**Kick-off: winged blood collection set, 23G, with tubing and tube holder**

Hospital wards and blood-draw clinics need a sterile single-use set for patients with small or difficult veins. A short winged needle goes into the vein, and soft tubing leads the blood to a holder that takes evacuated tubes. We plan 20 million sets a year. It is a cheap product and cost weighs heavily. Processes and suppliers are open.

**Fixed by the trade**
- Needle: 23G to ISO 9626, 19 ± 1 mm free length.
- Tubing: 12 inch (305 ± 10 mm).
- Evacuated tubes: 13 x 75, 13 x 100 and 16 x 100, with caps 16 to 18 mm across. The septum is 3 mm thick and lies up to 6 mm below the cap's face.
- Staff sometimes draw with a syringe, so the tubing must also offer a female slip luer to ISO 80369-7.
- Packaging supplies the needle guard. It grips a round seat 2.1 mm across at the needle's base.

**Use**
- The wings pinch together for insertion, then lie flat for taping. At most 40 mm across them; the part on the arm at most 10 mm high.
- Several tubes are filled in turn, with no dripping between them. Pushing one on takes at most 15 N, and it stays on when released.
- At most 0.7 ml of blood stays in the set.

**Safety**
- After use the point is covered for good, with at most 10 N and no finger passing in front of it. The cover must not creep forward before that.
- Under 30 N of push-back the point stays at least 2 mm inside.
- Any other sharp sits at least 25 mm inside its guard.
- The needle holds against a 34 N pull, the tubing's joints against 15 N.

**Conditions**
- Tight at 0.8 bar of vacuum, 5 to 40 °C.
- Sterilised once with ethylene oxide; no natural latex.
- At most 8 g without guard and packaging, since it is thrown away whole.

The designer's answer:

**What the loads and the blood path ask for**

Three cases size the set. The needle is pulled with 34 N, the covered point is pushed back with 30 N, and a tube is pushed on with up to 15 N. The rest is a matter of volume: 0.7 ml of retained blood in a set whose tubing alone is 305 mm long.

A 23G needle with a thin wall has a 0.4 mm bore. Flow resistance goes with length over bore to the fourth power. For the 28.7 mm cannula that is 28.7 / 0.4⁴ = 1,121; for tubing of 1.4 mm bore it is 305 / 1.4⁴ = 79, or 7% of the needle's. A wider bore gains little flow and costs blood: the tubing holds 0.47 ml at 1.4 mm, and at 1.6 mm it would hold 0.61 ml and take the set past 0.7 ml. I choose PVC tubing, 2.2 outside and 1.4 inside.

**Covering the point from behind**

A hinged cover would have to be over 21 mm long and swing through an arc of that radius beside the point. A needle that springs back into a housing needs over 21 mm of free travel, a spring and a trigger, which is at least two more pieces in each of 20 million sets. A sleeve that slides forward needs neither, and the hand stays behind the needle. I take the sliding shield.

Its stroke is 26 mm. The point stands 21.7 mm ahead of the roof's nose at rest, so it ends 4.3 mm inside. The lock has 0.75 mm of play so that it can snap in, which leaves 3.55 mm. A 24 mm stroke would leave 1.55 mm and fail.

**Wings below the needle**

The wings must pass through slots in the shield, and those slots are 1 mm high. At the height of the needle's axis they would lay the 0.6 mm needle open from both sides. So the wings sit 0.9 mm below the axis. The roof's skirts then reach 0.1 mm below the needle's underside.

The shield is a closed frame round the wing roots, with latches inside. In one piece, no straight core could leave the tunnel past the latches and the wall that ends the channel. I split it into a roof and a base, both in medical PP, which mould with straight pulls and weld together at the nose and the grip.

**A keel, a detent and a pawl**

Under the hub runs a keel, 3.9 mm wide in a 4.1 mm channel, which guides the shield. Two tongues in the base work on it.

- The detent is 1.1 mm thick with a 40° ramp behind the keel's heel. It must bend down 0.8 to 0.9 mm to let go. I estimate 3 to 7 N along the slide, depending on friction; this needs a test.
- The pawl is 9 mm long. The keel presses it down from about half way, and it springs up in front of the keel about 0.3 mm before the end. The contact is 3.4 x 1.4 mm, so 30 N gives 6.3 MPa. Both faces lean by 10°, so a push draws the pawl further into engagement.

The base stands on two runners, 1.3 mm high. When the detent's crest bends down 0.9 mm, its tip, 2 mm further from the root, dips about 1.4 mm. A flat base would leave 0.4 mm under the tongue: pressed on a hard table, the detent could not let go, and a used point would stay bare. The runners make that 0.4 + 1.3 = 1.7 mm, so the tip clears the table by 0.3 mm.

At the end of the stroke the channel's end wall meets the keel from behind. Nothing releases the lock.

**A soft hub that holds a hard needle**

The hub and wings are one piece of TPU. The wings are 0.8 mm thick and fold at strips 0.5 mm thick just outside the shield. A fold of 102° over a strip about 0.9 mm wide strains its surface by up to 50%, and no stiff plastic springs back from that. Ribs on one wing enter pockets in the other when they are pinched flat.

The cannula stands on a ledge as wide as its wall. A 1 mm cone centres it and keeps the epoxy out of the blood path. The glue acts over about 7.5 mm: 34 / (π x 0.6 x 7.5) = 2.4 MPa. At the back the tubing stretches by a fifth over a 1.7 mm tail.

**A valve that each tube works itself**

A clamp on the tubing would need a free hand at every tube change, and would leave blood to drip from the piercing needle behind it. Instead a closed rubber sleeve covers the rear cannula. The tube's septum pushes the sleeve onto the point, the point pierces both, and the sleeve folds up. When the tube leaves, the sleeve springs back and its slit closes.

The sleeve is silicone, free of latex, with a 0.4 mm wall so that it folds up easily. The travel is 11.5 mm, after which the cap lands on the holder's floor. The rear cannula's whole opening is then 4.8 mm inside the tube. I estimate 8 N to push a tube on. At home the septum's friction of about 4 N works against about 2 N from the sleeve. These figures may be off by a factor of two: 16 N would miss the 15 N limit, and 2 N of friction against 4 N from the sleeve would let the tube slide off.

**The luer joint and the holder**

A female luer in ABS ends the tubing. A polystyrene adapter carries the male cone, the rear cannula and the sleeve. Taking the adapter out frees the luer for a syringe. The cones wedge 5.8 mm deep as drawn and 4.4 to 6.9 mm at their limits. The adapter's shoulder is at 7.7 mm, so it never lands first.

The holder, in medical PP, has a bore from 18.3 mm at the floor for 18 mm caps. It is 50 mm from its front face to the mouth, which puts the rear point 33 mm inside. The wall is 0.75 mm. Doubling it outward would add π x 21 x 0.75 x 49 mm³, about 2 g, and use up the whole mass allowance. The holder screws onto the adapter in 1.5 turns.

**Making 20 million**

The six plastic mouldings suit multi-cavity injection moulds, and the sleeve is moulded over a pin.

- The hub parts in the wings' plane, with a slide and core pin at each end.
- The base has windows under both tongues, through which the core reaches up.
- The female taper is formed by one core, and the adapter's cone and barb are drawn along their axis, so no seal has a seam.
- The holder has 0.55° of draft inside and out, which keeps its wall even, and a core that unscrews.
- The cannulas are cut from stainless 304 tube and ground.
- The tubing is extruded, cut and coiled.

The epoxy for the two beads is bought ready to use.

**Order of assembly**

1. Set the needle in the hub, bevel up; dispense and cure the epoxy.
2. Bond the tubing over the tail.
3. Lay the hub in the base, set the roof on it and weld.
4. Bond the female luer to the free end and check the flow with air, while no sleeve shuts the passage.
5. Separately, glue the rear cannula into the adapter and press the sleeve over its barb.
6. Push the luers together and test for leaks.
7. Screw on the holder, fit the guard, pack and sterilise.

**Check against the brief**

| Target | Verdict |
|---|---|
| 23G, 19 ± 1 mm free | met: 0.60 to 0.62 mm, 19 mm |
| Tubing 305 ± 10 mm | met: 305 mm |
| Tubes with caps to 18 mm | met: 18.3 mm bore; a sharp-edged 18 mm cap lands 0.4 mm early on the floor's corner radius |
| Slip luer | met on the cone's size and taper; leakage and separation to be tested |
| Guard seat 2.1 mm | met on diameter; fit to be tested |
| Wings 40 mm, height 10 mm | met: 35.4 and 9.3 mm |
| Wings fold and lie flat | fold to be tested; lying flat is open, since they slope by about 17° |
| No drip; push 15 N; tube stays on | to be tested |
| Retained blood 0.7 ml | met: 0.46 tubing beyond the hub's tail + 0.12 luer and adapter + 0.03 sleeve + 0.01 hub and cannulas = 0.62 ml |
| Cover with 10 N, no creep | to be tested: 3 to 7 N estimated, on a hard table too, which the bent detent clears by 0.3 mm |
| 2 mm inside at 30 N | to be tested: 3.55 mm before the parts give, about 2.7 mm estimated; a needle of 20 mm free length, which the brief allows, would leave 1.7 mm and miss, so the free length must be held to 19.7 mm or the stroke lengthened |
| Other sharp 25 mm inside | met: 33 mm |
| Pulls of 34 and 15 N | to be tested |
| Vacuum, temperature, sterilising | to be tested |
| No natural latex | met |
| 8 g | met: about 6 g |
| Low cost | not costed; pieces, moulds and assembly to be priced before release |

Weak spots that stay open:
- The tube's hold rests on a small difference between two uncertain forces. If measured forces don't hold it, the sleeve's wall must become thinner; if the push exceeds 15 N, the rear point must be ground keener too.
- The shield's frame is slender. I estimate that it buckles at about 44 N, a margin of 1.5. This must also be worked out at 40 °C, where PP is softer, and the walls thickened if it falls below 30 N.
- Only 0.7 mm of the guard's seat stands clear of the shield. Behind that, the guard's wall must fit a 0.3 mm gap. Packaging has yet to tell us its thickness; for a thicker one the shield's bore must widen at the nose.
- The runners lift the needle's axis to 5.7 mm over the skin, and the wings must slope down by about 17° to be taped. We must ask the buyer whether that is flat enough; if not, the base must become lower.

design.py (build123d, millimetres) builds the pieces and their assembly, and ends with product, the parts list, where each made piece names the folder of its shop programs. Its other words: bodies: what moves as one, the first standing still; joins: how the copies of a body hold; joints: a tree, each at 0 in the pose drawn; holds_by: the pair that keeps a setting, or hand, or load; loose: taken away before the rest moves; lifted: off the floor for this move; flexible: thin and springy; stops: copies that meet at the end of a range; followers: pushed along until they touch; springs: their two ends; order: each copy with the way it comes from, and how far; show: about six seconds of the product at work; set: formed after fitting; comes_out: pulls right out; tube: a soft hose that may be pinched shut; bends: pressed aside as the other moves; in_place: wound, tied or threaded where it sits; limbs: a latch, tab or flap that bends as part of its piece; yearly: how many are made in a year; spec: the ratings, loads, sizes and flows of such a product; tolerances: datums, sizes and fits that matter, by piece.

FILE: design.py
from math import cos, radians, sin, tan

from build123d import *


DRAFT = tan(radians(0.55))
GLUE_GAP, SOLVENT_GAP = 0.12, 0.05  # on the diameter: epoxy round the cannulas, solvent round the tubing
WELL_L, PILOT_L, STOP_L = 1, 1, 0.5  # each cannula's seat: glue well, centring cone, and the ledge under its end

# Winged hub. In the butterfly x runs forward along the needle, from the front edge of the wing roots.
HUB_D, HUB_BACK = 2.4, -8
NOSE_D, NOSE_END = 2.1, 2.5  # the seat of the needle cap
BEAD_L, BEAD_TOP_D = 1.2, 1
WELL_D = 1.3
TAIL_D, TAIL_BORE, TAIL_END = 1.7, 0.55, -12.5  # the tubing stretches over it by a fifth
ROOT_L, WING_T, WING_Z = 7, 0.8, -0.9  # the wings lie under the needle, so that their slots do not open beside it
KEEL_W, KEEL_H, KEEL_FRONT = 3.9, 1.5, -0.8  # under the barrel: it guides the hub, and takes detent and lock
HOOK = 10  # the keel's face and the pawl's lean alike, so that a push on the locked shield draws the pawl in
DETENT_ANGLE, DETENT_H = 40, 1  # the detent's ramp, and the keel's heel that lies on it
HINGE_Y, HINGE_W, HINGE_T, FOLD = 3.4, 1.2, 0.5, 102
WING_TIP, WING_FRONT, WING_BACK, WING_R, WING_WAIST = 17.7, 1.5, -12.8, 3, 0.4
FIELD_AT, FIELD_D, FIELD_DEEP = (-4.2, 9), 6, 0.2
MARK_AT, MARK_D, MARK_DEEP = (-5, 14.6), 2.2, 0.05
KEY_XS, KEY_Y, KEY_L, KEY_W, KEY_H, KEY_PLAY = (-1.9, -8), 14.2, 3.2, 1.1, 0.4, 0.3
PEBBLE_D, PEBBLE_H, PEBBLE_STEP = 0.8, 0.15, 1  # under the wings

# Patient cannula: 23G thin wall, ISO 9626.
NEEDLE_D, NEEDLE_WALL, NEEDLE_FREE = 0.6, 0.1, 19
NEEDLE_LIMITS = [0, 0.02]  # on the diameter, within the standard's
NEEDLE_BACK = -6
BEVEL, BEVEL_LAND, FACET, FACET_ROLL = 12, 0.05, 18, 40  # lancet point
POINT = NOSE_END + BEAD_L + NEEDLE_FREE

# Shield: a roof on a base, welded together at nose and grip. The wings run between them.
STROKE = 26
PLAY, WALL, BED_T, BORE_D = 0.1, 0.8, 1.5, 2.7
RUNNER_H = 1.3  # the base stands on two runners, so that the bent detent clears a hard table
ROOF_R, RIM_R, RIM_L, WINDOW_L, WINDOW_H, BASE_R = 2.4, 2.7, 1, 7.3, 0.3, 0.5
LUGS_W, LUG_L, LUG_TOP, LUG_FOOT, LUG_R = 5.9, 1.8, 0.5, -2.2, 0.4
PEG_D, PEG_L = 0.8, 1.2
GRIP_FRONT, GRIP_MID, GRIP_BACK, NIB_D = -STROKE - ROOT_L, -37.2, -41.2, 0.7
PAD_W, PAD_TOP, PAD_DIP, RIDGE_W, RIDGE_H = 6, 3.6, 0.4, 0.6, 0.3
CHANNEL_W = KEEL_W + 2 * PLAY
SKIRT_Z, RAIL_Z = WING_Z + WING_T / 2 + PLAY, WING_Z - WING_T / 2 - PLAY
BED_Z = RAIL_Z - KEEL_H
BASE_Z = BED_Z - BED_T - RUNNER_H

# Two tongues in the base's bed point backward. Both are unloaded at rest and when locked.
TONGUE_W = 3.4
DETENT_ROOT, DETENT_END, DETENT_T, DETENT_FLAT = -1.3, -8.9, 1.1, 0.3  # it holds the shield back with 3 to 7 N, and lets it be reset
PAWL_L, PAWL_T, PAWL_FACE, LOCK_PLAY = 9, 0.85, 1.4, 0.75  # it rises in front of the keel, and takes the push-back as a strut
PAWL_TIP = KEEL_FRONT - STROKE + LOCK_PLAY
PAWL_ROOT, PAWL_TOP = PAWL_TIP + PAWL_L, PAWL_TIP - PAWL_FACE * tan(radians(HOOK))
SLIT = (CHANNEL_W - TONGUE_W) / 2

TUBE_D = 2.2
TUBE_BORE = 1.4  # holds 0.47 ml of the set's 0.6

# Holder. Here z runs toward the holder's mouth, from its front face.
HOLDER_L, HOLDER_D, HOLDER_WALL, FLOOR_T, SHOULDER_R = 50, 19.8, 0.75, 1, 1.6  # bore from 18.3, for 13 and 16 mm evacuated tubes with caps to 18
FLANGE_L, FLANGE_W, FLANGE_T, FLANGE_R, LEAD_IN = 32.5, 23, 1.8, 0.7, 0.6
BOSS_D, BOSS_L = 8, 4.5
PANEL_FROM, PANEL_W, PANEL_FOOT_W, PANEL_H, PANEL_R = 6.5, 5.6, 6.6, 0.35, 1.5
THREAD_D, THREAD_PITCH, THREAD_STARTS, THREAD_TURNS = 5.5, 1.5, 2, 1.5
THREAD_LEAD = THREAD_PITCH * THREAD_STARTS

# The luer joint: ISO 80369-7 slip cones, pushed together until they are tight.
LUER_TAPER, MALE_TIP_D, MALE_L, FEMALE_MOUTH_D, FEMALE_L, LUER_TIGHT = 0.06, 3.96, 7.7, 4.29, 10, 0.02
MALE_LIMITS, FEMALE_LIMITS = [-0.035, 0.04], [-0.045, 0.03]  # on the diameter, within the standard's for semi-rigid cones
WEDGED = (FEMALE_MOUTH_D + LUER_TIGHT - MALE_TIP_D) / LUER_TAPER

# Adapter
COLLAR_D, COLLAR_L, FLUTES, FLUTE_D = 8.4, 1.5, 6, 1.4
STEM_D, STEM_L, STEM_RIBS, STEM_RIB_D, RIB_W = 5, 7.3, 2, 5.9, 0.6
ADAPTER_BORE, SEAT_L, REAR_WELL_D = 2.4, 5.5, 1.5
STUB_D, STUB_L, BARB_D, BARB_L = 2.4, 2, 2.65, 1  # they stretch the sleeve by 14 and 26%
COLLAR_Z = -BOSS_L - COLLAR_L
STEM_Z = COLLAR_Z - STEM_L
MALE_TIP = STEM_Z - MALE_L
STUB_Z = THREAD_LEAD * THREAD_TURNS - BOSS_L
STUB_END = STUB_Z + STUB_L
SEAT_Z = STUB_END - SEAT_L
THREAD = {"d": THREAD_D, "pitch": THREAD_PITCH, "starts": THREAD_STARTS}
ADAPTER_THREAD = {"male": True, **THREAD, "from": [0, 0, STUB_Z], "to": [0, 0, -BOSS_L]}
HOLDER_THREAD = {"male": False, **THREAD, "from": [0, 0, -BOSS_L], "to": [0, 0, FLOOR_T]}

# Female luer
LUER_L, LUER_RIM_D, LUER_RIM_L = 19, 6.7, 2
LUER_BODY_D, LUER_WAIST_D, LUER_BODY_L = 6.1, 5.2, 11.2
LUER_NECK_D, LUER_RIBS, LUER_RIB_D, LUER_RIB_L = 4, 6, 5, 6
SOCKET_L = 8  # for the tubing
MOUTH_Z = MALE_TIP + WEDGED
LUER_END = MOUTH_Z - LUER_L
SOCKET_FLOOR = LUER_END + SOCKET_L

# Rear cannula and its valve sleeve
REAR_D, REAR_WALL, REAR_POINT, REAR_BEVEL = 0.9, 0.15, 17, 22  # 20G, ISO 9626
SLEEVE_END, SLEEVE_D, SLEEVE_TIP_D, CUFF_D = 18.5, 2.9, 2.4, 3.3
SLEEVE_WALL, SLEEVE_CROWN = 0.4, 1  # thin, so that it folds like a concertina
SLEEVE_STROKE = 11.5  # its folds then lie on the barb and push back with 2 N; the cannula's whole opening is 8 past the stopper's face

# The evacuated tube that the set fills: 13 x 75 to ISO 6710, with a safety cap. Here z runs toward its base, from the face of its septum.
VIAL_D, VIAL_L, VIAL_WALL = 12.5, 75, 0.9
CAP_D, CAP_L, CAP_WALL, CAP_LIP, CAP_HOLE, CAP_R = 16, 19, 1, 3, 8, 1
HEAD_L, PLUG_L, DIMPLE_D, DIMPLE_L, SEPTUM_T = 4, 6, 6, 3, 3  # its rubber stopper
VIAL_RIM, CAP_FACE = HEAD_L - DIMPLE_L, -DIMPLE_L - CAP_LIP
VIAL_BASE = VIAL_RIM + VIAL_L

BUTTERFLY = Pos(-0.1, -0.4, -BASE_Z) * Rot(0, 0, -63.5)
HOLDER = Pos(27.7, 34.5, 9.9) * Rot(0, 0, -62.3) * Rot(0, 87.5, 0) * Rot(0, 0, 6)
VIAL = HOLDER * Pos(0, 0, SLEEVE_END)  # the tube is no part of the set; it waits on the holder's axis, at the tip of the shut sleeve
LYING = TUBE_D / 2
COILS = [  # corner and bend radius; a short straight lies between two bends
    (BUTTERFLY * Pos(-48.5, 0, 0), 8.5), (Pos(-5, 50.5, 3.5), 14), (Pos(16.5, 43, 5), 25), (Pos(22, 22.5, LYING), 8.5),
    (Pos(13.5, 11, LYING), 9), (Pos(-2.5, 16.5, LYING), 17.5), (Pos(-11, 32.5, LYING), 17.5), (Pos(-6.5, 53, LYING), 13),
    (Pos(23, 51.5, LYING), 11), (Pos(16, 31.5, LYING), 7.5), (Pos(0.5, 19, 13), 14), (Pos(-18.5, 51, 12), 30),
    (Pos(-5.5, 75, 3), 8), (HOLDER * Pos(0, 0, LUER_END - 5.5), 11.5)]


def turned(*profile, axis=Axis.Z):
    """A solid of revolution. A corner is (radius, place along the axis), and a third number rounds it."""
    corners = [(r, s) if axis == Axis.Z else (s, r) for r, s, *_ in profile]
    with BuildPart() as body:
        with BuildSketch(Plane.XZ) as half:
            Polygon(*corners, align=None)
            for corner, (_, _, *radius) in zip(corners, profile):
                if radius:
                    fillet(half.vertices().sort_by_distance(corner)[0], *radius)
        revolve(axis=axis)
    return body.part


def ground_face(point, d, angle, roll=0, land=0):
    """A flat on a cannula along x, whose point lies at the bottom of its wall."""
    a, r = radians(angle), radians(roll)
    return Plane((point, 0, land - d / 2), z_dir=(sin(a), cos(a) * sin(r), cos(a) * cos(r)))


def needle_facets():
    return [ground_face(POINT, NEEDLE_D, FACET, roll) for roll in (FACET_ROLL, -FACET_ROLL)]


def cannula(d, wall, back, point, flats):
    with BuildPart() as tube:
        with BuildSketch(Plane.YZ.offset(back)):
            Circle(d / 2)
            Circle(d / 2 - wall, mode=Mode.SUBTRACT)
        extrude(amount=point - back)
        for flat in flats:
            split(bisect_by=flat, keep=Keep.BOTTOM)
    return tube.part


def make_needle():
    return cannula(NEEDLE_D, NEEDLE_WALL, NEEDLE_BACK, POINT, [ground_face(POINT, NEEDLE_D, BEVEL, land=BEVEL_LAND), *needle_facets()])


def make_rear_needle():
    return cannula(REAR_D, REAR_WALL, SEAT_Z, REAR_POINT, [ground_face(REAR_POINT, REAR_D, REAR_BEVEL)])


def cannula_seat(d, wall, back, mouth, well_d, axis):
    """The cannula's end stands on a ledge as wide as its wall. A cone centres it there, and shuts the glue off from the blood."""
    r, lumen = (d + GLUE_GAP) / 2, d / 2 - wall
    return turned((0, back - STOP_L), (lumen, back - STOP_L), (lumen, back), (d / 2, back), (r, back + PILOT_L), (r, mouth - WELL_L),
                  (well_d / 2, mouth), (0, mouth), axis=axis)


def make_adhesive_bead():
    r, floor, top = NEEDLE_D / 2, NOSE_END - WELL_L, NOSE_END + BEAD_L
    return turned((r, floor), (r + GLUE_GAP / 2, floor), (WELL_D / 2, NOSE_END), (NOSE_D / 2, NOSE_END),
                  (NOSE_D / 2 - 0.1, NOSE_END + BEAD_L / 2, 1), (BEAD_TOP_D / 2, top), (r, top), axis=Axis.X)


def make_rear_bead():
    r, floor = REAR_D / 2, STUB_END - WELL_L
    return turned((r, floor), (r + GLUE_GAP / 2, floor), (REAR_WELL_D / 2, STUB_END), (r, STUB_END))


def arch(r, foot, back, front):
    """A bar along x, round above the axis, whose sides stand upright on the height foot."""
    with BuildPart() as bar:
        with BuildSketch(Plane.YZ.offset(back)):
            with BuildLine():
                Polyline((-r, 0), (-r, foot), (r, foot), (r, 0))
                ThreePointArc((r, 0), (0, r), (-r, 0))
            make_face()
        extrude(amount=front - back)
    return bar.part


def block(back, front, width, low, high):
    """A square bar along x, centred across the needle."""
    return Solid.make_box(front - back, width, high - low, Plane((back, -width / 2, low)))


def hub_seat():
    return cannula_seat(NEEDLE_D, NEEDLE_WALL, NEEDLE_BACK, NOSE_END, WELL_D, Axis.X)


def tail_bore():
    end = NEEDLE_BACK - STOP_L
    return turned((0, TAIL_END), (TAIL_BORE / 2, TAIL_END), (TAIL_BORE / 2, end), (0, end), axis=Axis.X)


def make_winged_hub():
    root_y, top, under = HINGE_Y + HINGE_W / 2, Plane.XY.offset(WING_Z + WING_T / 2), WING_Z - WING_T / 2
    sole = under - KEEL_H
    with BuildPart() as hub:
        with BuildSketch(top) as wing:
            with BuildLine():
                edge = Polyline((WING_BACK, WING_TIP), (-ROOT_L, root_y), (-ROOT_L, 0), (0, 0), (0, root_y), (WING_FRONT, WING_TIP))
                SagittaArc(edge @ 0, edge @ 1, -WING_WAIST)
            make_face()
            fillet(wing.vertices().group_by(Axis.Y)[-1], WING_R)
        extrude(amount=-WING_T)
        with BuildSketch(Plane.YZ.offset(WING_FRONT)):  # the thin strip at which the wing folds
            with Locations((HINGE_Y, under + WING_T)):
                Trapezoid(HINGE_W, WING_T - HINGE_T, 65, rotation=180, align=(Align.CENTER, Align.MIN))
        extrude(amount=WING_BACK, mode=Mode.SUBTRACT)
        for place, d, deep in ((FIELD_AT, FIELD_D, FIELD_DEEP), (MARK_AT, MARK_D, MARK_DEEP)):  # round field and ejector mark
            with BuildSketch(top), Locations(place):
                Circle(d / 2)
            extrude(amount=-deep, mode=Mode.SUBTRACT)
        face, rows = wing.face(), range(round(-WING_BACK / PEBBLE_STEP))
        grid = [Vector(-i * PEBBLE_STEP, root_y + (j + 1) * PEBBLE_STEP) for i in rows for j in rows if (i + j) % 2 == 0]
        with Locations(*[(p.X, p.Y, under) for p in grid if face.is_inside(p) and face.outer_wire().distance_to(p) > PEBBLE_D]):
            Cone(PEBBLE_D / 4, PEBBLE_D / 2, PEBBLE_H, align=(Align.CENTER, Align.CENTER, Align.MAX))
        mirror(about=Plane.XZ)
        with BuildSketch(top), Locations(*[(x, KEY_Y) for x in KEY_XS]):  # ribs on one wing
            SlotOverall(KEY_L, KEY_W)
        extrude(amount=KEY_H, taper=10)
        with BuildSketch(top), Locations(*[(x, -KEY_Y) for x in KEY_XS]):  # their pockets in the other
            SlotOverall(KEY_L + KEY_PLAY, KEY_W + KEY_PLAY)
        extrude(amount=-KEY_H, taper=10, mode=Mode.SUBTRACT)
        with BuildSketch(Plane.XZ):  # keel
            Polygon((-ROOT_L, under), (-ROOT_L, sole + DETENT_H), (DETENT_H / tan(radians(DETENT_ANGLE)) - ROOT_L, sole), (KEEL_FRONT, sole),
                    (KEEL_FRONT - KEEL_H * tan(radians(HOOK)), under), align=None)
        extrude(amount=KEEL_W / 2, both=True)
        add(arch(HUB_D / 2, WING_Z, -ROOT_L, 0))
        add(turned((0, TAIL_END), (TUBE_BORE / 2, TAIL_END), (TAIL_D / 2, TAIL_END + 0.5), (TAIL_D / 2, HUB_BACK), (HUB_D / 2, HUB_BACK),
                   (HUB_D / 2, 0.2), (NOSE_D / 2, 0.5), (NOSE_D / 2, NOSE_END), (0, NOSE_END), axis=Axis.X))
        add([hub_seat(), tail_bore()], mode=Mode.SUBTRACT)
    return hub.part


def grip_outline(inset=0):
    """The thumb pad seen from above, or the room inside its walls, which is open at the back."""
    nose, half, front, back = CHANNEL_W / 2 - inset, PAD_W / 2 - inset, GRIP_FRONT - 2 * inset, GRIP_BACK - inset
    return Face(Wire.make_polygon([(front, -nose), (front, nose), (GRIP_MID, half), (back, half), (back, -half), (GRIP_MID, -half)]))


def grip_room():
    return extrude(Pos(0, 0, BED_Z) * grip_outline(WALL), PAD_TOP - PAD_DIP - WALL - BED_Z, taper=1, mode=Mode.PRIVATE)


def thumb_pad():
    """The top of the grip: three ridges, with a hollow and a flat between them. Its walls reach down into the base."""
    with BuildPart() as pad:
        with BuildSketch(Plane.XY.offset(SKIRT_Z)) as plan:
            add(grip_outline())
        extrude(amount=PAD_TOP - SKIRT_Z, taper=1)
        extrude(plan.sketch, amount=BED_Z - SKIRT_Z)
        with BuildSketch(Plane.XZ):
            with BuildLine():
                dip = SagittaArc((GRIP_FRONT - RIDGE_W, PAD_TOP), (GRIP_MID + RIDGE_W / 2, PAD_TOP), PAD_DIP)
                Line(dip @ 0, dip @ 1)
            make_face()
            with Locations((GRIP_MID - RIDGE_W / 2, PAD_TOP)):
                Trapezoid(GRIP_MID - GRIP_BACK - 2.5 * RIDGE_W, RIDGE_H, 50, rotation=180, align=(Align.MIN, Align.MIN))
            Polygon((GRIP_BACK, PAD_TOP), (GRIP_BACK, PAD_TOP - RIDGE_H), (GRIP_BACK + RIDGE_W, PAD_TOP), align=None)
        extrude(amount=PAD_W, both=True, mode=Mode.SUBTRACT)
    return pad.part


def lugs(low, high):
    """The two lugs beside the hub's nose, which close the wings' slots."""
    with BuildPart() as pair:
        with BuildSketch(Plane.XY.offset(low)), Locations((LUG_L / 2, 0)):
            RectangleRounded(LUG_L, LUGS_W, LUG_R)
            Rectangle(LUG_L, BORE_D, mode=Mode.SUBTRACT)
        extrude(amount=high - low)
    return pair.part


def pegs():
    """They hang from the roof's lugs into the base's, and are welded there."""
    with BuildPart() as pair:
        with BuildSketch(Plane.XY.offset(SKIRT_Z)), Locations((LUG_L / 2, 0)), GridLocations(0, (LUGS_W + BORE_D) / 2, 1, 2):
            Circle(PEG_D / 2)
        extrude(amount=-PEG_L)
    return pair.part


def roof_room():
    """The hub's way, and the windows over the place where the wings lock."""
    with BuildPart() as room:
        add([arch(BORE_D / 2, BED_Z, GRIP_MID, RIM_L), grip_room()])
        add(block(GRIP_FRONT, GRIP_FRONT + WINDOW_L, 2 * ROOF_R, SKIRT_Z, SKIRT_Z + WINDOW_H))
    return room.part


def make_shield():
    with BuildPart() as shield:
        add([arch(ROOF_R, SKIRT_Z, GRIP_MID, 0), arch(RIM_R, SKIRT_Z, 0, RIM_L), thumb_pad(), lugs(SKIRT_Z, LUG_TOP), pegs()])
        add([roof_room(), block(GRIP_FRONT - WALL, GRIP_FRONT, PAD_W, BED_Z, RAIL_Z)], mode=Mode.SUBTRACT)
    return shield.part


def base_room():
    """The keel's channel, and behind the wall that ends it the socket for the thumb pad."""
    with BuildPart() as room:
        with BuildSketch(Plane.XY.offset(BED_Z)):
            add(grip_outline())
        extrude(amount=KEEL_H)
        add(block(GRIP_FRONT - WALL, GRIP_FRONT, PAD_W, BED_Z, RAIL_Z), mode=Mode.SUBTRACT)
        add(block(GRIP_FRONT, KEEL_FRONT, CHANNEL_W, BED_Z, RAIL_Z))
    return room.part


def tongue_openings():
    """The windows in the bed that free the detent and the pawl."""
    return [block(end, root, CHANNEL_W, BASE_Z, BED_Z) for end, root in ((DETENT_END - SLIT, DETENT_ROOT), (PAWL_TIP - LOCK_PLAY, PAWL_ROOT))]


def make_shield_base():
    slope = tan(radians(DETENT_ANGLE))
    foot = (DETENT_H + PLAY) / slope - ROOT_L
    crest, top, under = foot - DETENT_H / slope, BED_Z + DETENT_H, BED_Z - DETENT_T
    with BuildPart() as base:
        for x, width in ((LUG_L / 2, CHANNEL_W), (GRIP_FRONT, CHANNEL_W), (GRIP_MID, PAD_W), (GRIP_BACK, PAD_W)):
            with BuildSketch(Plane.YZ.offset(x)) as section, Locations((0, RAIL_Z)):
                Rectangle(width + 2 * WALL, RAIL_Z - BASE_Z, align=(Align.CENTER, Align.MAX))
                fillet(section.vertices().group_by(Axis.Y)[0], BASE_R)
        loft(ruled=True)
        add(lugs(BASE_Z, SKIRT_Z))
        with BuildSketch(Plane.XY.offset(RAIL_Z)), Locations((GRIP_MID, 0)), GridLocations(0, PAD_W + 2 * WALL - NIB_D / 2, 1, 2):  # finger nibs
            Circle(NIB_D / 2)
        extrude(amount=BASE_Z + BASE_R - RAIL_Z)
        add([base_room(), *tongue_openings(), pegs(), block(0, LUG_L, BORE_D, BASE_Z, SKIRT_Z)], mode=Mode.SUBTRACT)
        add(block(GRIP_BACK, DETENT_ROOT, CHANNEL_W, BASE_Z, BASE_Z + RUNNER_H), mode=Mode.SUBTRACT)  # the gap between the runners
        with BuildSketch(Plane.XZ):  # the nose sweeps up, so that the needle can lie low over the skin
            Polygon((KEEL_FRONT, BASE_Z), (LUG_L, BASE_Z), (LUG_L, LUG_FOOT), align=None)
        extrude(amount=LUGS_W, both=True, mode=Mode.SUBTRACT)
        with BuildSketch(Plane.XZ):  # detent and pawl
            Polygon((DETENT_ROOT, under), (DETENT_ROOT, BED_Z), (foot, BED_Z), (crest, top), (crest - DETENT_FLAT, top),
                    (DETENT_END, BED_Z), (DETENT_END, under), align=None)
            Polygon((PAWL_ROOT, BED_Z - PAWL_T), (PAWL_ROOT, BED_Z), (PAWL_TOP, RAIL_Z), (PAWL_TIP, RAIL_Z - PAWL_FACE), align=None)
        extrude(amount=TONGUE_W / 2, both=True)
    return base.part


def tubing_path():
    places = [BUTTERFLY * Pos(HUB_BACK, 0, 0), *[place for place, _ in COILS], HOLDER * Pos(0, 0, SOCKET_FLOOR)]
    with BuildLine() as path:
        FilletPolyline(*[place.position for place in places], radius=[radius for _, radius in COILS])
    return path.wire()


def make_tubing():
    path = tubing_path()
    with BuildPart() as tubing:
        with BuildSketch(Plane(path @ 0, z_dir=path % 0)):
            Circle(TUBE_D / 2)
            Circle(TUBE_BORE / 2, mode=Mode.SUBTRACT)
        sweep(path=path)
    return tubing.part


def finger_ribs(count, d, foot, length):
    """Ribs that stand on a shoulder and run toward -z."""
    with BuildPart() as star:
        with BuildSketch(Plane.XY.offset(foot)), PolarLocations(0, count // 2, angular_range=180):
            Rectangle(RIB_W, d)
        extrude(amount=-length, taper=0.6)
    return star.part


def luer_cone():
    """The female luer taper, and the passage to the tubing."""
    return turned((0, SOCKET_FLOOR), (TUBE_BORE / 2, SOCKET_FLOOR), (TUBE_BORE / 2 + 0.1, MOUTH_Z - FEMALE_L),
                  ((FEMALE_MOUTH_D - LUER_TAPER * FEMALE_L) / 2, MOUTH_Z - FEMALE_L, 0.4), (FEMALE_MOUTH_D / 2, MOUTH_Z), (0, MOUTH_Z))


def make_female_luer():
    rim, waist, socket = MOUTH_Z - LUER_RIM_L, MOUTH_Z - LUER_BODY_L, (TUBE_D + SOLVENT_GAP) / 2
    with BuildPart() as luer:
        add(turned((0, LUER_END), (LUER_NECK_D / 2, LUER_END, 0.4), (LUER_NECK_D / 2 + 0.1, waist, 0.25), (LUER_WAIST_D / 2, waist),
                   (LUER_BODY_D / 2, rim - 0.3, 0.5), (LUER_RIM_D / 2, rim), (LUER_RIM_D / 2, MOUTH_Z), (0, MOUTH_Z)))
        add(finger_ribs(LUER_RIBS, LUER_RIB_D, waist, LUER_RIB_L))
        add(turned((0, LUER_END), (socket + 0.2, LUER_END), (socket, LUER_END + 0.5), (socket, SOCKET_FLOOR), (0, SOCKET_FLOOR)), mode=Mode.SUBTRACT)
        add(luer_cone(), mode=Mode.SUBTRACT)
    return luer.part


def adapter_bore():
    end = SEAT_Z - STOP_L
    return turned((0, MALE_TIP), (ADAPTER_BORE / 2, MALE_TIP), (ADAPTER_BORE / 2 - DRAFT * (end - MALE_TIP), end, 0.4), (0, end))


def adapter_seat():
    return cannula_seat(REAR_D, REAR_WALL, SEAT_Z, STUB_END, REAR_WELL_D, Axis.Z)


def make_adapter():
    with BuildPart() as adapter:
        add(turned((0, MALE_TIP), (MALE_TIP_D / 2, MALE_TIP), ((MALE_TIP_D + LUER_TAPER * MALE_L) / 2, STEM_Z, 0.2), (STEM_D / 2, STEM_Z),
                   (STEM_D / 2 + 0.1, COLLAR_Z, 0.3), (COLLAR_D / 2, COLLAR_Z), (COLLAR_D / 2, -BOSS_L), (THREAD_D / 2, -BOSS_L),
                   (THREAD_D / 2, STUB_Z), (STUB_D / 2, STUB_Z, 0.2), (STUB_D / 2, STUB_END - BARB_L), (BARB_D / 2, STUB_END - BARB_L),
                   (STUB_D / 2, STUB_END), (0, STUB_END)))
        with BuildSketch(Plane.XY.offset(COLLAR_Z)), PolarLocations(COLLAR_D / 2, FLUTES):
            Circle(FLUTE_D / 2)
        extrude(amount=COLLAR_L, mode=Mode.SUBTRACT)
        add(finger_ribs(STEM_RIBS, STEM_RIB_D, COLLAR_Z, STEM_L - 0.3))
        add([adapter_bore(), adapter_seat()], mode=Mode.SUBTRACT)
    return adapter.part


def sleeve_room():
    foot, tip = SLEEVE_D / 2 - SLEEVE_WALL, SLEEVE_TIP_D / 2 - SLEEVE_WALL
    return turned((0, STUB_Z), (foot, STUB_Z), (foot, STUB_END), (tip, SLEEVE_END - SLEEVE_CROWN, 0.9 * tip), (0, SLEEVE_END - SLEEVE_CROWN))


def make_valve_sleeve():
    with BuildPart() as sleeve:
        add(turned((0, STUB_Z), (CUFF_D / 2, STUB_Z), (CUFF_D / 2, STUB_END - SLEEVE_WALL), (SLEEVE_D / 2, STUB_END),
                   (SLEEVE_TIP_D / 2, SLEEVE_END, 0.45 * SLEEVE_TIP_D), (0, SLEEVE_END)))
        add(sleeve_room(), mode=Mode.SUBTRACT)
    return sleeve.part


def holder_room():
    r = HOLDER_D / 2 - HOLDER_WALL
    mouth = r + DRAFT * HOLDER_L
    return turned((0, -BOSS_L), (THREAD_D / 2, -BOSS_L), (THREAD_D / 2, FLOOR_T), (r, FLOOR_T, SHOULDER_R - HOLDER_WALL),
                  (mouth, HOLDER_L - 2 * LEAD_IN), (mouth + LEAD_IN, HOLDER_L), (0, HOLDER_L))


def make_holder():
    r, neck = HOLDER_D / 2, HOLDER_L - FLANGE_T
    foot = r + DRAFT * neck
    with BuildPart() as holder:
        add(turned((0, -BOSS_L), (BOSS_D / 2, -BOSS_L, 0.3), (BOSS_D / 2 + 0.1, 0, 0.5), (r, 0, SHOULDER_R), (foot, neck), (0, neck)))
        with BuildPart():  # raised panel
            with BuildSketch(Plane.YZ) as panel:
                Polygon((-PANEL_W / 2, PANEL_FROM), (PANEL_W / 2, PANEL_FROM), (PANEL_FOOT_W / 2, neck), (-PANEL_FOOT_W / 2, neck), align=None)
                fillet(panel.vertices().group_by(Axis.Y)[0], PANEL_R)
            extrude(amount=-HOLDER_D)
            add(turned((0, 0), (r + PANEL_H, 0), (foot + PANEL_H, neck), (0, neck)), mode=Mode.INTERSECT)
        with BuildPart() as flange:
            with BuildSketch(Plane.XY.offset(neck)):
                SlotOverall(FLANGE_L, FLANGE_W, rotation=90)
            extrude(amount=FLANGE_T)
            fillet(flange.edges().filter_by(Plane.XY), FLANGE_R)
        add(holder_room(), mode=Mode.SUBTRACT)
    return holder.part


def make_blood_tube():
    r = VIAL_D / 2
    with BuildPart() as tube, Locations((0, 0, VIAL_BASE - r)):
        for radius, mode in ((r, Mode.ADD), (r - VIAL_WALL, Mode.SUBTRACT)):
            Cylinder(radius, VIAL_L - r, align=(Align.CENTER, Align.CENTER, Align.MAX), mode=mode)
            Sphere(radius, mode=mode)
    return tube.part


def make_tube_stopper():
    dimple, head, plug, end = DIMPLE_D / 2, CAP_D / 2 - CAP_WALL, VIAL_D / 2 - VIAL_WALL, VIAL_RIM + PLUG_L
    return turned((0, 0), (dimple, 0), (dimple, -DIMPLE_L), (head, -DIMPLE_L), (head, VIAL_RIM), (plug, VIAL_RIM), (plug, end),
                  (dimple, end), (dimple, SEPTUM_T), (0, SEPTUM_T))


def make_tube_cap():
    r, bore, hole, skirt = CAP_D / 2, CAP_D / 2 - CAP_WALL, CAP_HOLE / 2, CAP_FACE + CAP_L
    return turned((hole, CAP_FACE), (r, CAP_FACE, CAP_R), (r, skirt), (bore, skirt), (bore, -DIMPLE_L), (hole, -DIMPLE_L))


if __name__ == "__main__":
    assembly = Compound(children=[
        BUTTERFLY * make_winged_hub(),  # Winged hub-1
        BUTTERFLY * make_needle(),  # Needle-1
        BUTTERFLY * make_adhesive_bead(),  # Adhesive bead-1
        BUTTERFLY * make_shield(),  # Shield-1
        BUTTERFLY * make_shield_base(),  # Shield base-1
        Location() * make_tubing(),  # Tubing-1
        HOLDER * make_female_luer(),  # Female luer-1
        HOLDER * make_adapter(),  # Adapter-1
        HOLDER * Rot(0, -90, 0) * make_rear_needle(),  # Rear needle-1
        HOLDER * make_rear_bead(),  # Rear bead-1
        HOLDER * make_valve_sleeve(),  # Valve sleeve-1
        HOLDER * make_holder(),  # Holder-1
        VIAL * make_blood_tube(),  # Blood tube-1
        VIAL * make_tube_stopper(),  # Tube stopper-1
        VIAL * make_tube_cap(),  # Tube cap-1
    ])


def at(frame, x=0, y=0, z=0):
    return list((frame * Pos(x, y, z)).position)


def along(frame, x=0, y=0, z=0):
    return list((frame * Pos(x, y, z)).position - frame.position)


def wing(name, side):
    near, far = sorted((side * HINGE_Y, side * WING_TIP))
    return {"name": name, "of": "Winged hub-1", "box": [[WING_BACK, near, WING_Z - 1], [WING_FRONT, far, WING_Z + 1]],
            "at": at(BUTTERFLY, -ROOT_L / 2, side * HINGE_Y, WING_Z), "axis": along(BUTTERFLY, side), "range": [0, FOLD]}


def tongue(name, root, end, thick, swing):
    half = (TONGUE_W + SLIT) / 2
    return {"name": name, "of": "Shield base-1", "box": [[end - SLIT / 2, -half, BASE_Z], [root, half, RAIL_Z + PLAY]],
            "at": at(BUTTERFLY, root, 0, BED_Z - thick / 2), "axis": along(BUTTERFLY, y=-1), "range": [0, swing]}


FORWARD, BACKWARD, TO_MOUTH = along(BUTTERFLY, x=1), along(BUTTERFLY, x=-1), along(HOLDER, z=1)
LUER_OFF, HOLDER_OFF = WEDGED + 1, 360 * THREAD_TURNS
LATCH, LUER, SCREWED = ["Shield base-1", "Winged hub-1"], ["Adapter-1", "Female luer-1"], ["Holder-1", "Adapter-1"]
VIAL_HOME, VIAL_OUT = -SLEEVE_STROKE, HOLDER_L - SLEEVE_END - CAP_FACE + 1
VIAL_PARTS, PIERCED = ["Blood tube-1", "Tube stopper-1", "Tube cap-1"], ["Tube stopper-1", "Rear needle-1"]
VIAL_UNIT = {"bought": "evacuated blood collection tube 13x75 with stopper and safety cap", "prop": True}
USUAL = "estimated from what is usual for such sets"

product = {
    "name": "Winged blood collection set, 23G, with sliding shield and tube holder",
    "yearly": 20_000_000,
    "pieces": {
        "Winged hub": {"folder": "winged_hub", "material": "TPU", "finish": "#8ad0ee plastic"},
        "Needle": {"folder": "needle", "material": "stainless steel 304", "finish": "stainless steel"},
        "Adhesive bead": {"bought": "medical epoxy resin adhesive, one drop", "material": "cast epoxy", "finish": "white plastic", "grams": 0.004},
        "Shield": {"folder": "shield", "material": "PP medical", "finish": "clear #d4d810 plastic"},
        "Shield base": {"folder": "shield_base", "material": "PP medical", "finish": "clear #d4d810 plastic"},
        "Tubing": {"folder": "tubing", "material": "PVC", "finish": "frosted clear #d6d4ce plastic", "flexible": True, "tube": TUBE_D},
        "Female luer": {"folder": "female_luer", "material": "ABS", "finish": "#e4dec8 plastic"},
        "Adapter": {"folder": "adapter", "material": "PS medical", "finish": "frosted clear #e0dada plastic", "threads": [ADAPTER_THREAD]},
        "Rear needle": {"folder": "rear_needle", "material": "stainless steel 304", "finish": "stainless steel"},
        "Rear bead": {"bought": "medical epoxy resin adhesive, one drop", "material": "cast epoxy", "finish": "white plastic", "grams": 0.001},
        "Valve sleeve": {"folder": "valve_sleeve", "material": "silicone", "finish": "#78828f rubber"},
        "Holder": {"folder": "holder", "material": "PP medical", "finish": "frosted clear #bcbcdc plastic", "threads": [HOLDER_THREAD]},
        "Blood tube": {**VIAL_UNIT, "material": "PET", "finish": "clear", "grams": 3.4},
        "Tube stopper": {**VIAL_UNIT, "material": "rubber", "finish": "#b4b4c0 rubber", "grams": 1.1},
        "Tube cap": {**VIAL_UNIT, "material": "LDPE", "finish": "clear", "grams": 1.1}},
    "tolerances": {
        "Needle": {"features": [{"at": [NOSE_END, NEEDLE_D / 2, 0], "size": NEEDLE_LIMITS}]},
        "Adapter": {"features": [{"at": [(MALE_TIP_D + LUER_TAPER * MALE_L / 2) / 2, 0, MALE_TIP + MALE_L / 2], "size": MALE_LIMITS}]},
        "Female luer": {"features": [{"at": [(FEMALE_MOUTH_D - LUER_TAPER * FEMALE_L / 2) / 2, 0, MOUTH_Z - FEMALE_L / 2], "size": FEMALE_LIMITS}]}},
    "bodies": {"set": ["Winged hub-1", "Needle-1", "Adhesive bead-1", "Tubing-1", "Female luer-1"], "shield": ["Shield-1", "Shield base-1"],
               "adapter": ["Adapter-1", "Rear needle-1", "Rear bead-1", "Valve sleeve-1"], "holder": ["Holder-1"], "tube": VIAL_PARTS},
    "joins": [["Needle-1", "Winged hub-1", "glue"], ["Adhesive bead-1", "Winged hub-1", "glue"],
              ["Rear needle-1", "Adapter-1", "glue"], ["Rear bead-1", "Adapter-1", "glue"],
              ["Shield-1", "Shield base-1", "weld"],  # ultrasonic shear joints at both pegs and along the thumb pad's walls, drawn as welded
              ["Tubing-1", "Winged hub-1", "glue"], ["Tubing-1", "Female luer-1", "glue"],
              ["Valve sleeve-1", "Adapter-1", "press"]],  # stretched over the barb
    "joints": [
        {"name": "shield", "type": "slide", "on": "set", "moves": "shield", "at": at(BUTTERFLY), "axis": FORWARD, "range": [0, STROKE], "holds_by": LATCH},
        {"name": "luer", "type": "slide", "on": "set", "moves": "adapter", "at": at(HOLDER, z=MOUTH_Z), "axis": TO_MOUTH, "range": [0, LUER_OFF],
         "comes_out": True, "lifted": True, "holds_by": LUER},
        {"name": "holder", "type": "screw", "on": "adapter", "moves": "holder", "at": at(HOLDER), "axis": TO_MOUTH, "pitch": THREAD_LEAD,
         "range": [0, HOLDER_OFF], "comes_out": True, "lifted": True},
        {"name": "tube", "type": "slide", "on": "holder", "moves": "tube", "at": at(VIAL), "axis": TO_MOUTH, "range": [VIAL_HOME, VIAL_OUT], "loose": True}],
    "limbs": [wing("ribbed wing", 1), wing("pocketed wing", -1), tongue("detent", DETENT_ROOT, DETENT_END, DETENT_T, 9.5),
              tongue("pawl", PAWL_ROOT, PAWL_TOP, PAWL_T, 10.5)],
    "followers": [{"joint": name, "between": [name, "Winged hub-1"], "toward": -1} for name in ("detent", "pawl")],
    "springs": [{"copy": "Valve sleeve-1", "from": ["adapter", at(HOLDER, z=STUB_Z)], "to": ["tube", at(VIAL)]}],
    "bends": [PIERCED],
    "stops": [{"joint": "shield", "at": 0, "between": LATCH}, {"joint": "shield", "at": STROKE, "between": LATCH},
              {"joint": "luer", "at": 0, "between": LUER}, {"joint": "holder", "at": 0, "between": SCREWED},
              {"joint": "tube", "at": VIAL_HOME, "between": ["Tube cap-1", "Holder-1"]}],
    "order": [
        {"put": ["Winged hub-1"]},
        {"put": ["Needle-1"], "from": FORWARD, "travel": 15},
        {"put": ["Adhesive bead-1"], "in_place": "poured"},
        {"put": ["Tubing-1"], "from": BACKWARD, "travel": 8},
        {"put": ["Shield base-1"], "from": [0, 0, -1], "travel": 10},
        {"put": ["Shield-1"], "from": [0, 0, 1], "travel": 10},
        {"put": ["Female luer-1"], "from": TO_MOUTH, "travel": 12},
        {"group": "luer adapter", "steps": [
            {"put": ["Adapter-1"]},
            {"put": ["Rear needle-1"], "from": TO_MOUTH, "travel": 10},
            {"put": ["Rear bead-1"], "in_place": "poured"},
            {"put": ["Valve sleeve-1"], "from": TO_MOUTH, "travel": 20}]},
        {"put": ["@luer adapter"], "from": TO_MOUTH, "travel": 10},
        {"put": ["Holder-1"], "from": TO_MOUTH, "travel": 25},
        {"put": VIAL_PARTS, "from": TO_MOUTH, "travel": VIAL_OUT}],  # by the user
    "show": [{"move": {"ribbed wing": FOLD, "pocketed wing": FOLD}, "seconds": 1},
             {"move": {"ribbed wing": 0, "pocketed wing": 0}, "seconds": 1},
             {"move": {"tube": VIAL_HOME}, "seconds": 1},
             {"move": {"tube": 0}, "seconds": 1},
             {"move": {"shield": STROKE}, "seconds": 2}],
    "spec": {
        "grams": 6, "bar": 0.8, "range_c": [5, 40], "meets": ["water"],
        "wetted": ["Needle-1", "Winged hub-1", "Tubing-1", "Female luer-1", "Adapter-1", "Rear needle-1", "Valve sleeve-1"],
        "mates": [["Female luer-1", "luer female"], ["Adapter-1", "luer male"]],
        # the passage ends in the shut sleeve, which only the tube's stopper opens
        "flows": [{"of": "blood", "bar": 0.8, "in": at(BUTTERFLY, POINT - 4), "out": at(HOLDER, z=REAR_POINT - 4), "bore": 0.38}],
        "loads": [{"on": "Needle-1", "newtons": 34, "way": FORWARD, "at": at(BUTTERFLY, NOSE_END + 2)},
                  {"joint": "shield", "newtons": 30},
                  {"on": "Female luer-1", "newtons": 15, "way": TO_MOUTH, "at": at(HOLDER, z=SOCKET_FLOOR)},
                  {"on": "Holder-1", "newtons": 15, "way": along(HOLDER, z=-1), "at": at(HOLDER, 5, 0, FLOOR_T)}],
        "acts": [
            {"act": "screw the holder on", "joint": "holder", "from": HOLDER_OFF, "to": 0, "grip": "Holder-1", "hold": "Adapter-1",
             "at": at(HOLDER, 0, HOLDER_D / 2 + DRAFT * HOLDER_L / 2, HOLDER_L / 2), "by": [SCREWED],
             "curve": [[HOLDER_OFF, 2], [20, 8], [0, 100]], "source": USUAL},
            {"act": "luer slip", "joint": "luer", "from": LUER_OFF, "to": 0, "grip": "Adapter-1", "hold": "Female luer-1",
             "at": at(HOLDER, 0, STEM_RIB_D / 2, COLLAR_Z - STEM_L / 2), "by": [LUER],
             "curve": [[LUER_OFF, 0], [LUER_TIGHT / LUER_TAPER, 0.5], [0, 25]], "source": USUAL},
            *[{"act": f"fold up the {name}", "joint": name, "from": 0, "to": FOLD, "grip": "Winged hub-1", "hold": "Shield-1",
               "at": at(BUTTERFLY, FIELD_AT[0], side * KEY_Y, WING_Z - WING_T / 2), "by": [name],
               "curve": [[0, 0], [FOLD, 0.3]], "source": "worked"} for name, side in (("ribbed wing", 1), ("pocketed wing", -1))],
            {"act": "pull the guard off the point", "mate": "cannula guard", "from": 0, "to": 22, "hold": "Winged hub-1", "at": at(BUTTERFLY, NOSE_END),
             "by": ["friction on the hub's nose"], "curve": [[0, 4], [2, 0], [22, 0]], "source": USUAL},
            {"act": "push a tube on", "joint": "tube", "from": 0, "to": VIAL_HOME, "grip": "Blood tube-1", "hold": "Holder-1",
             "at": at(VIAL, z=VIAL_BASE), "by": ["Valve sleeve-1", PIERCED],
             "curve": [[0, 0], [-1.5, 1], [-5, 8], [-7, 5.2], [-10.7, 5.2], [VIAL_HOME, 6.5]], "source": "worked"},
            {"act": "pull the tube off", "joint": "tube", "from": VIAL_HOME, "to": 0, "grip": "Blood tube-1", "hold": "Holder-1",
             "at": at(VIAL, 0, VIAL_D / 2, VIAL_BASE - VIAL_D), "by": ["Valve sleeve-1", PIERCED],
             "curve": [[VIAL_HOME, 2], [-10.7, 3.2], [-5, 3.2], [-1.5, -0.4], [0, 0]], "source": "worked"},
            {"act": "lock the shield", "joint": "shield", "from": 0, "to": STROKE, "grip": "Shield-1", "hold": "Tubing-1",
             "at": at(BUTTERFLY, (GRIP_MID + GRIP_BACK) / 2, -PAD_W / 2, PAD_TOP / 2), "by": ["detent", "pawl", LATCH],
             "curve": [[0, 0], [0.2, 0.1], [1.2, 5], [1.5, 2.6], [6.4, 2.6], [6.7, -0.1], [7.9, 0.1], [12.5, 0.1], [15, 1.8], [20.5, 1],
                       [25.6, 0.9], [25.7, 0], [STROKE, 0]], "source": "worked"}]},
}
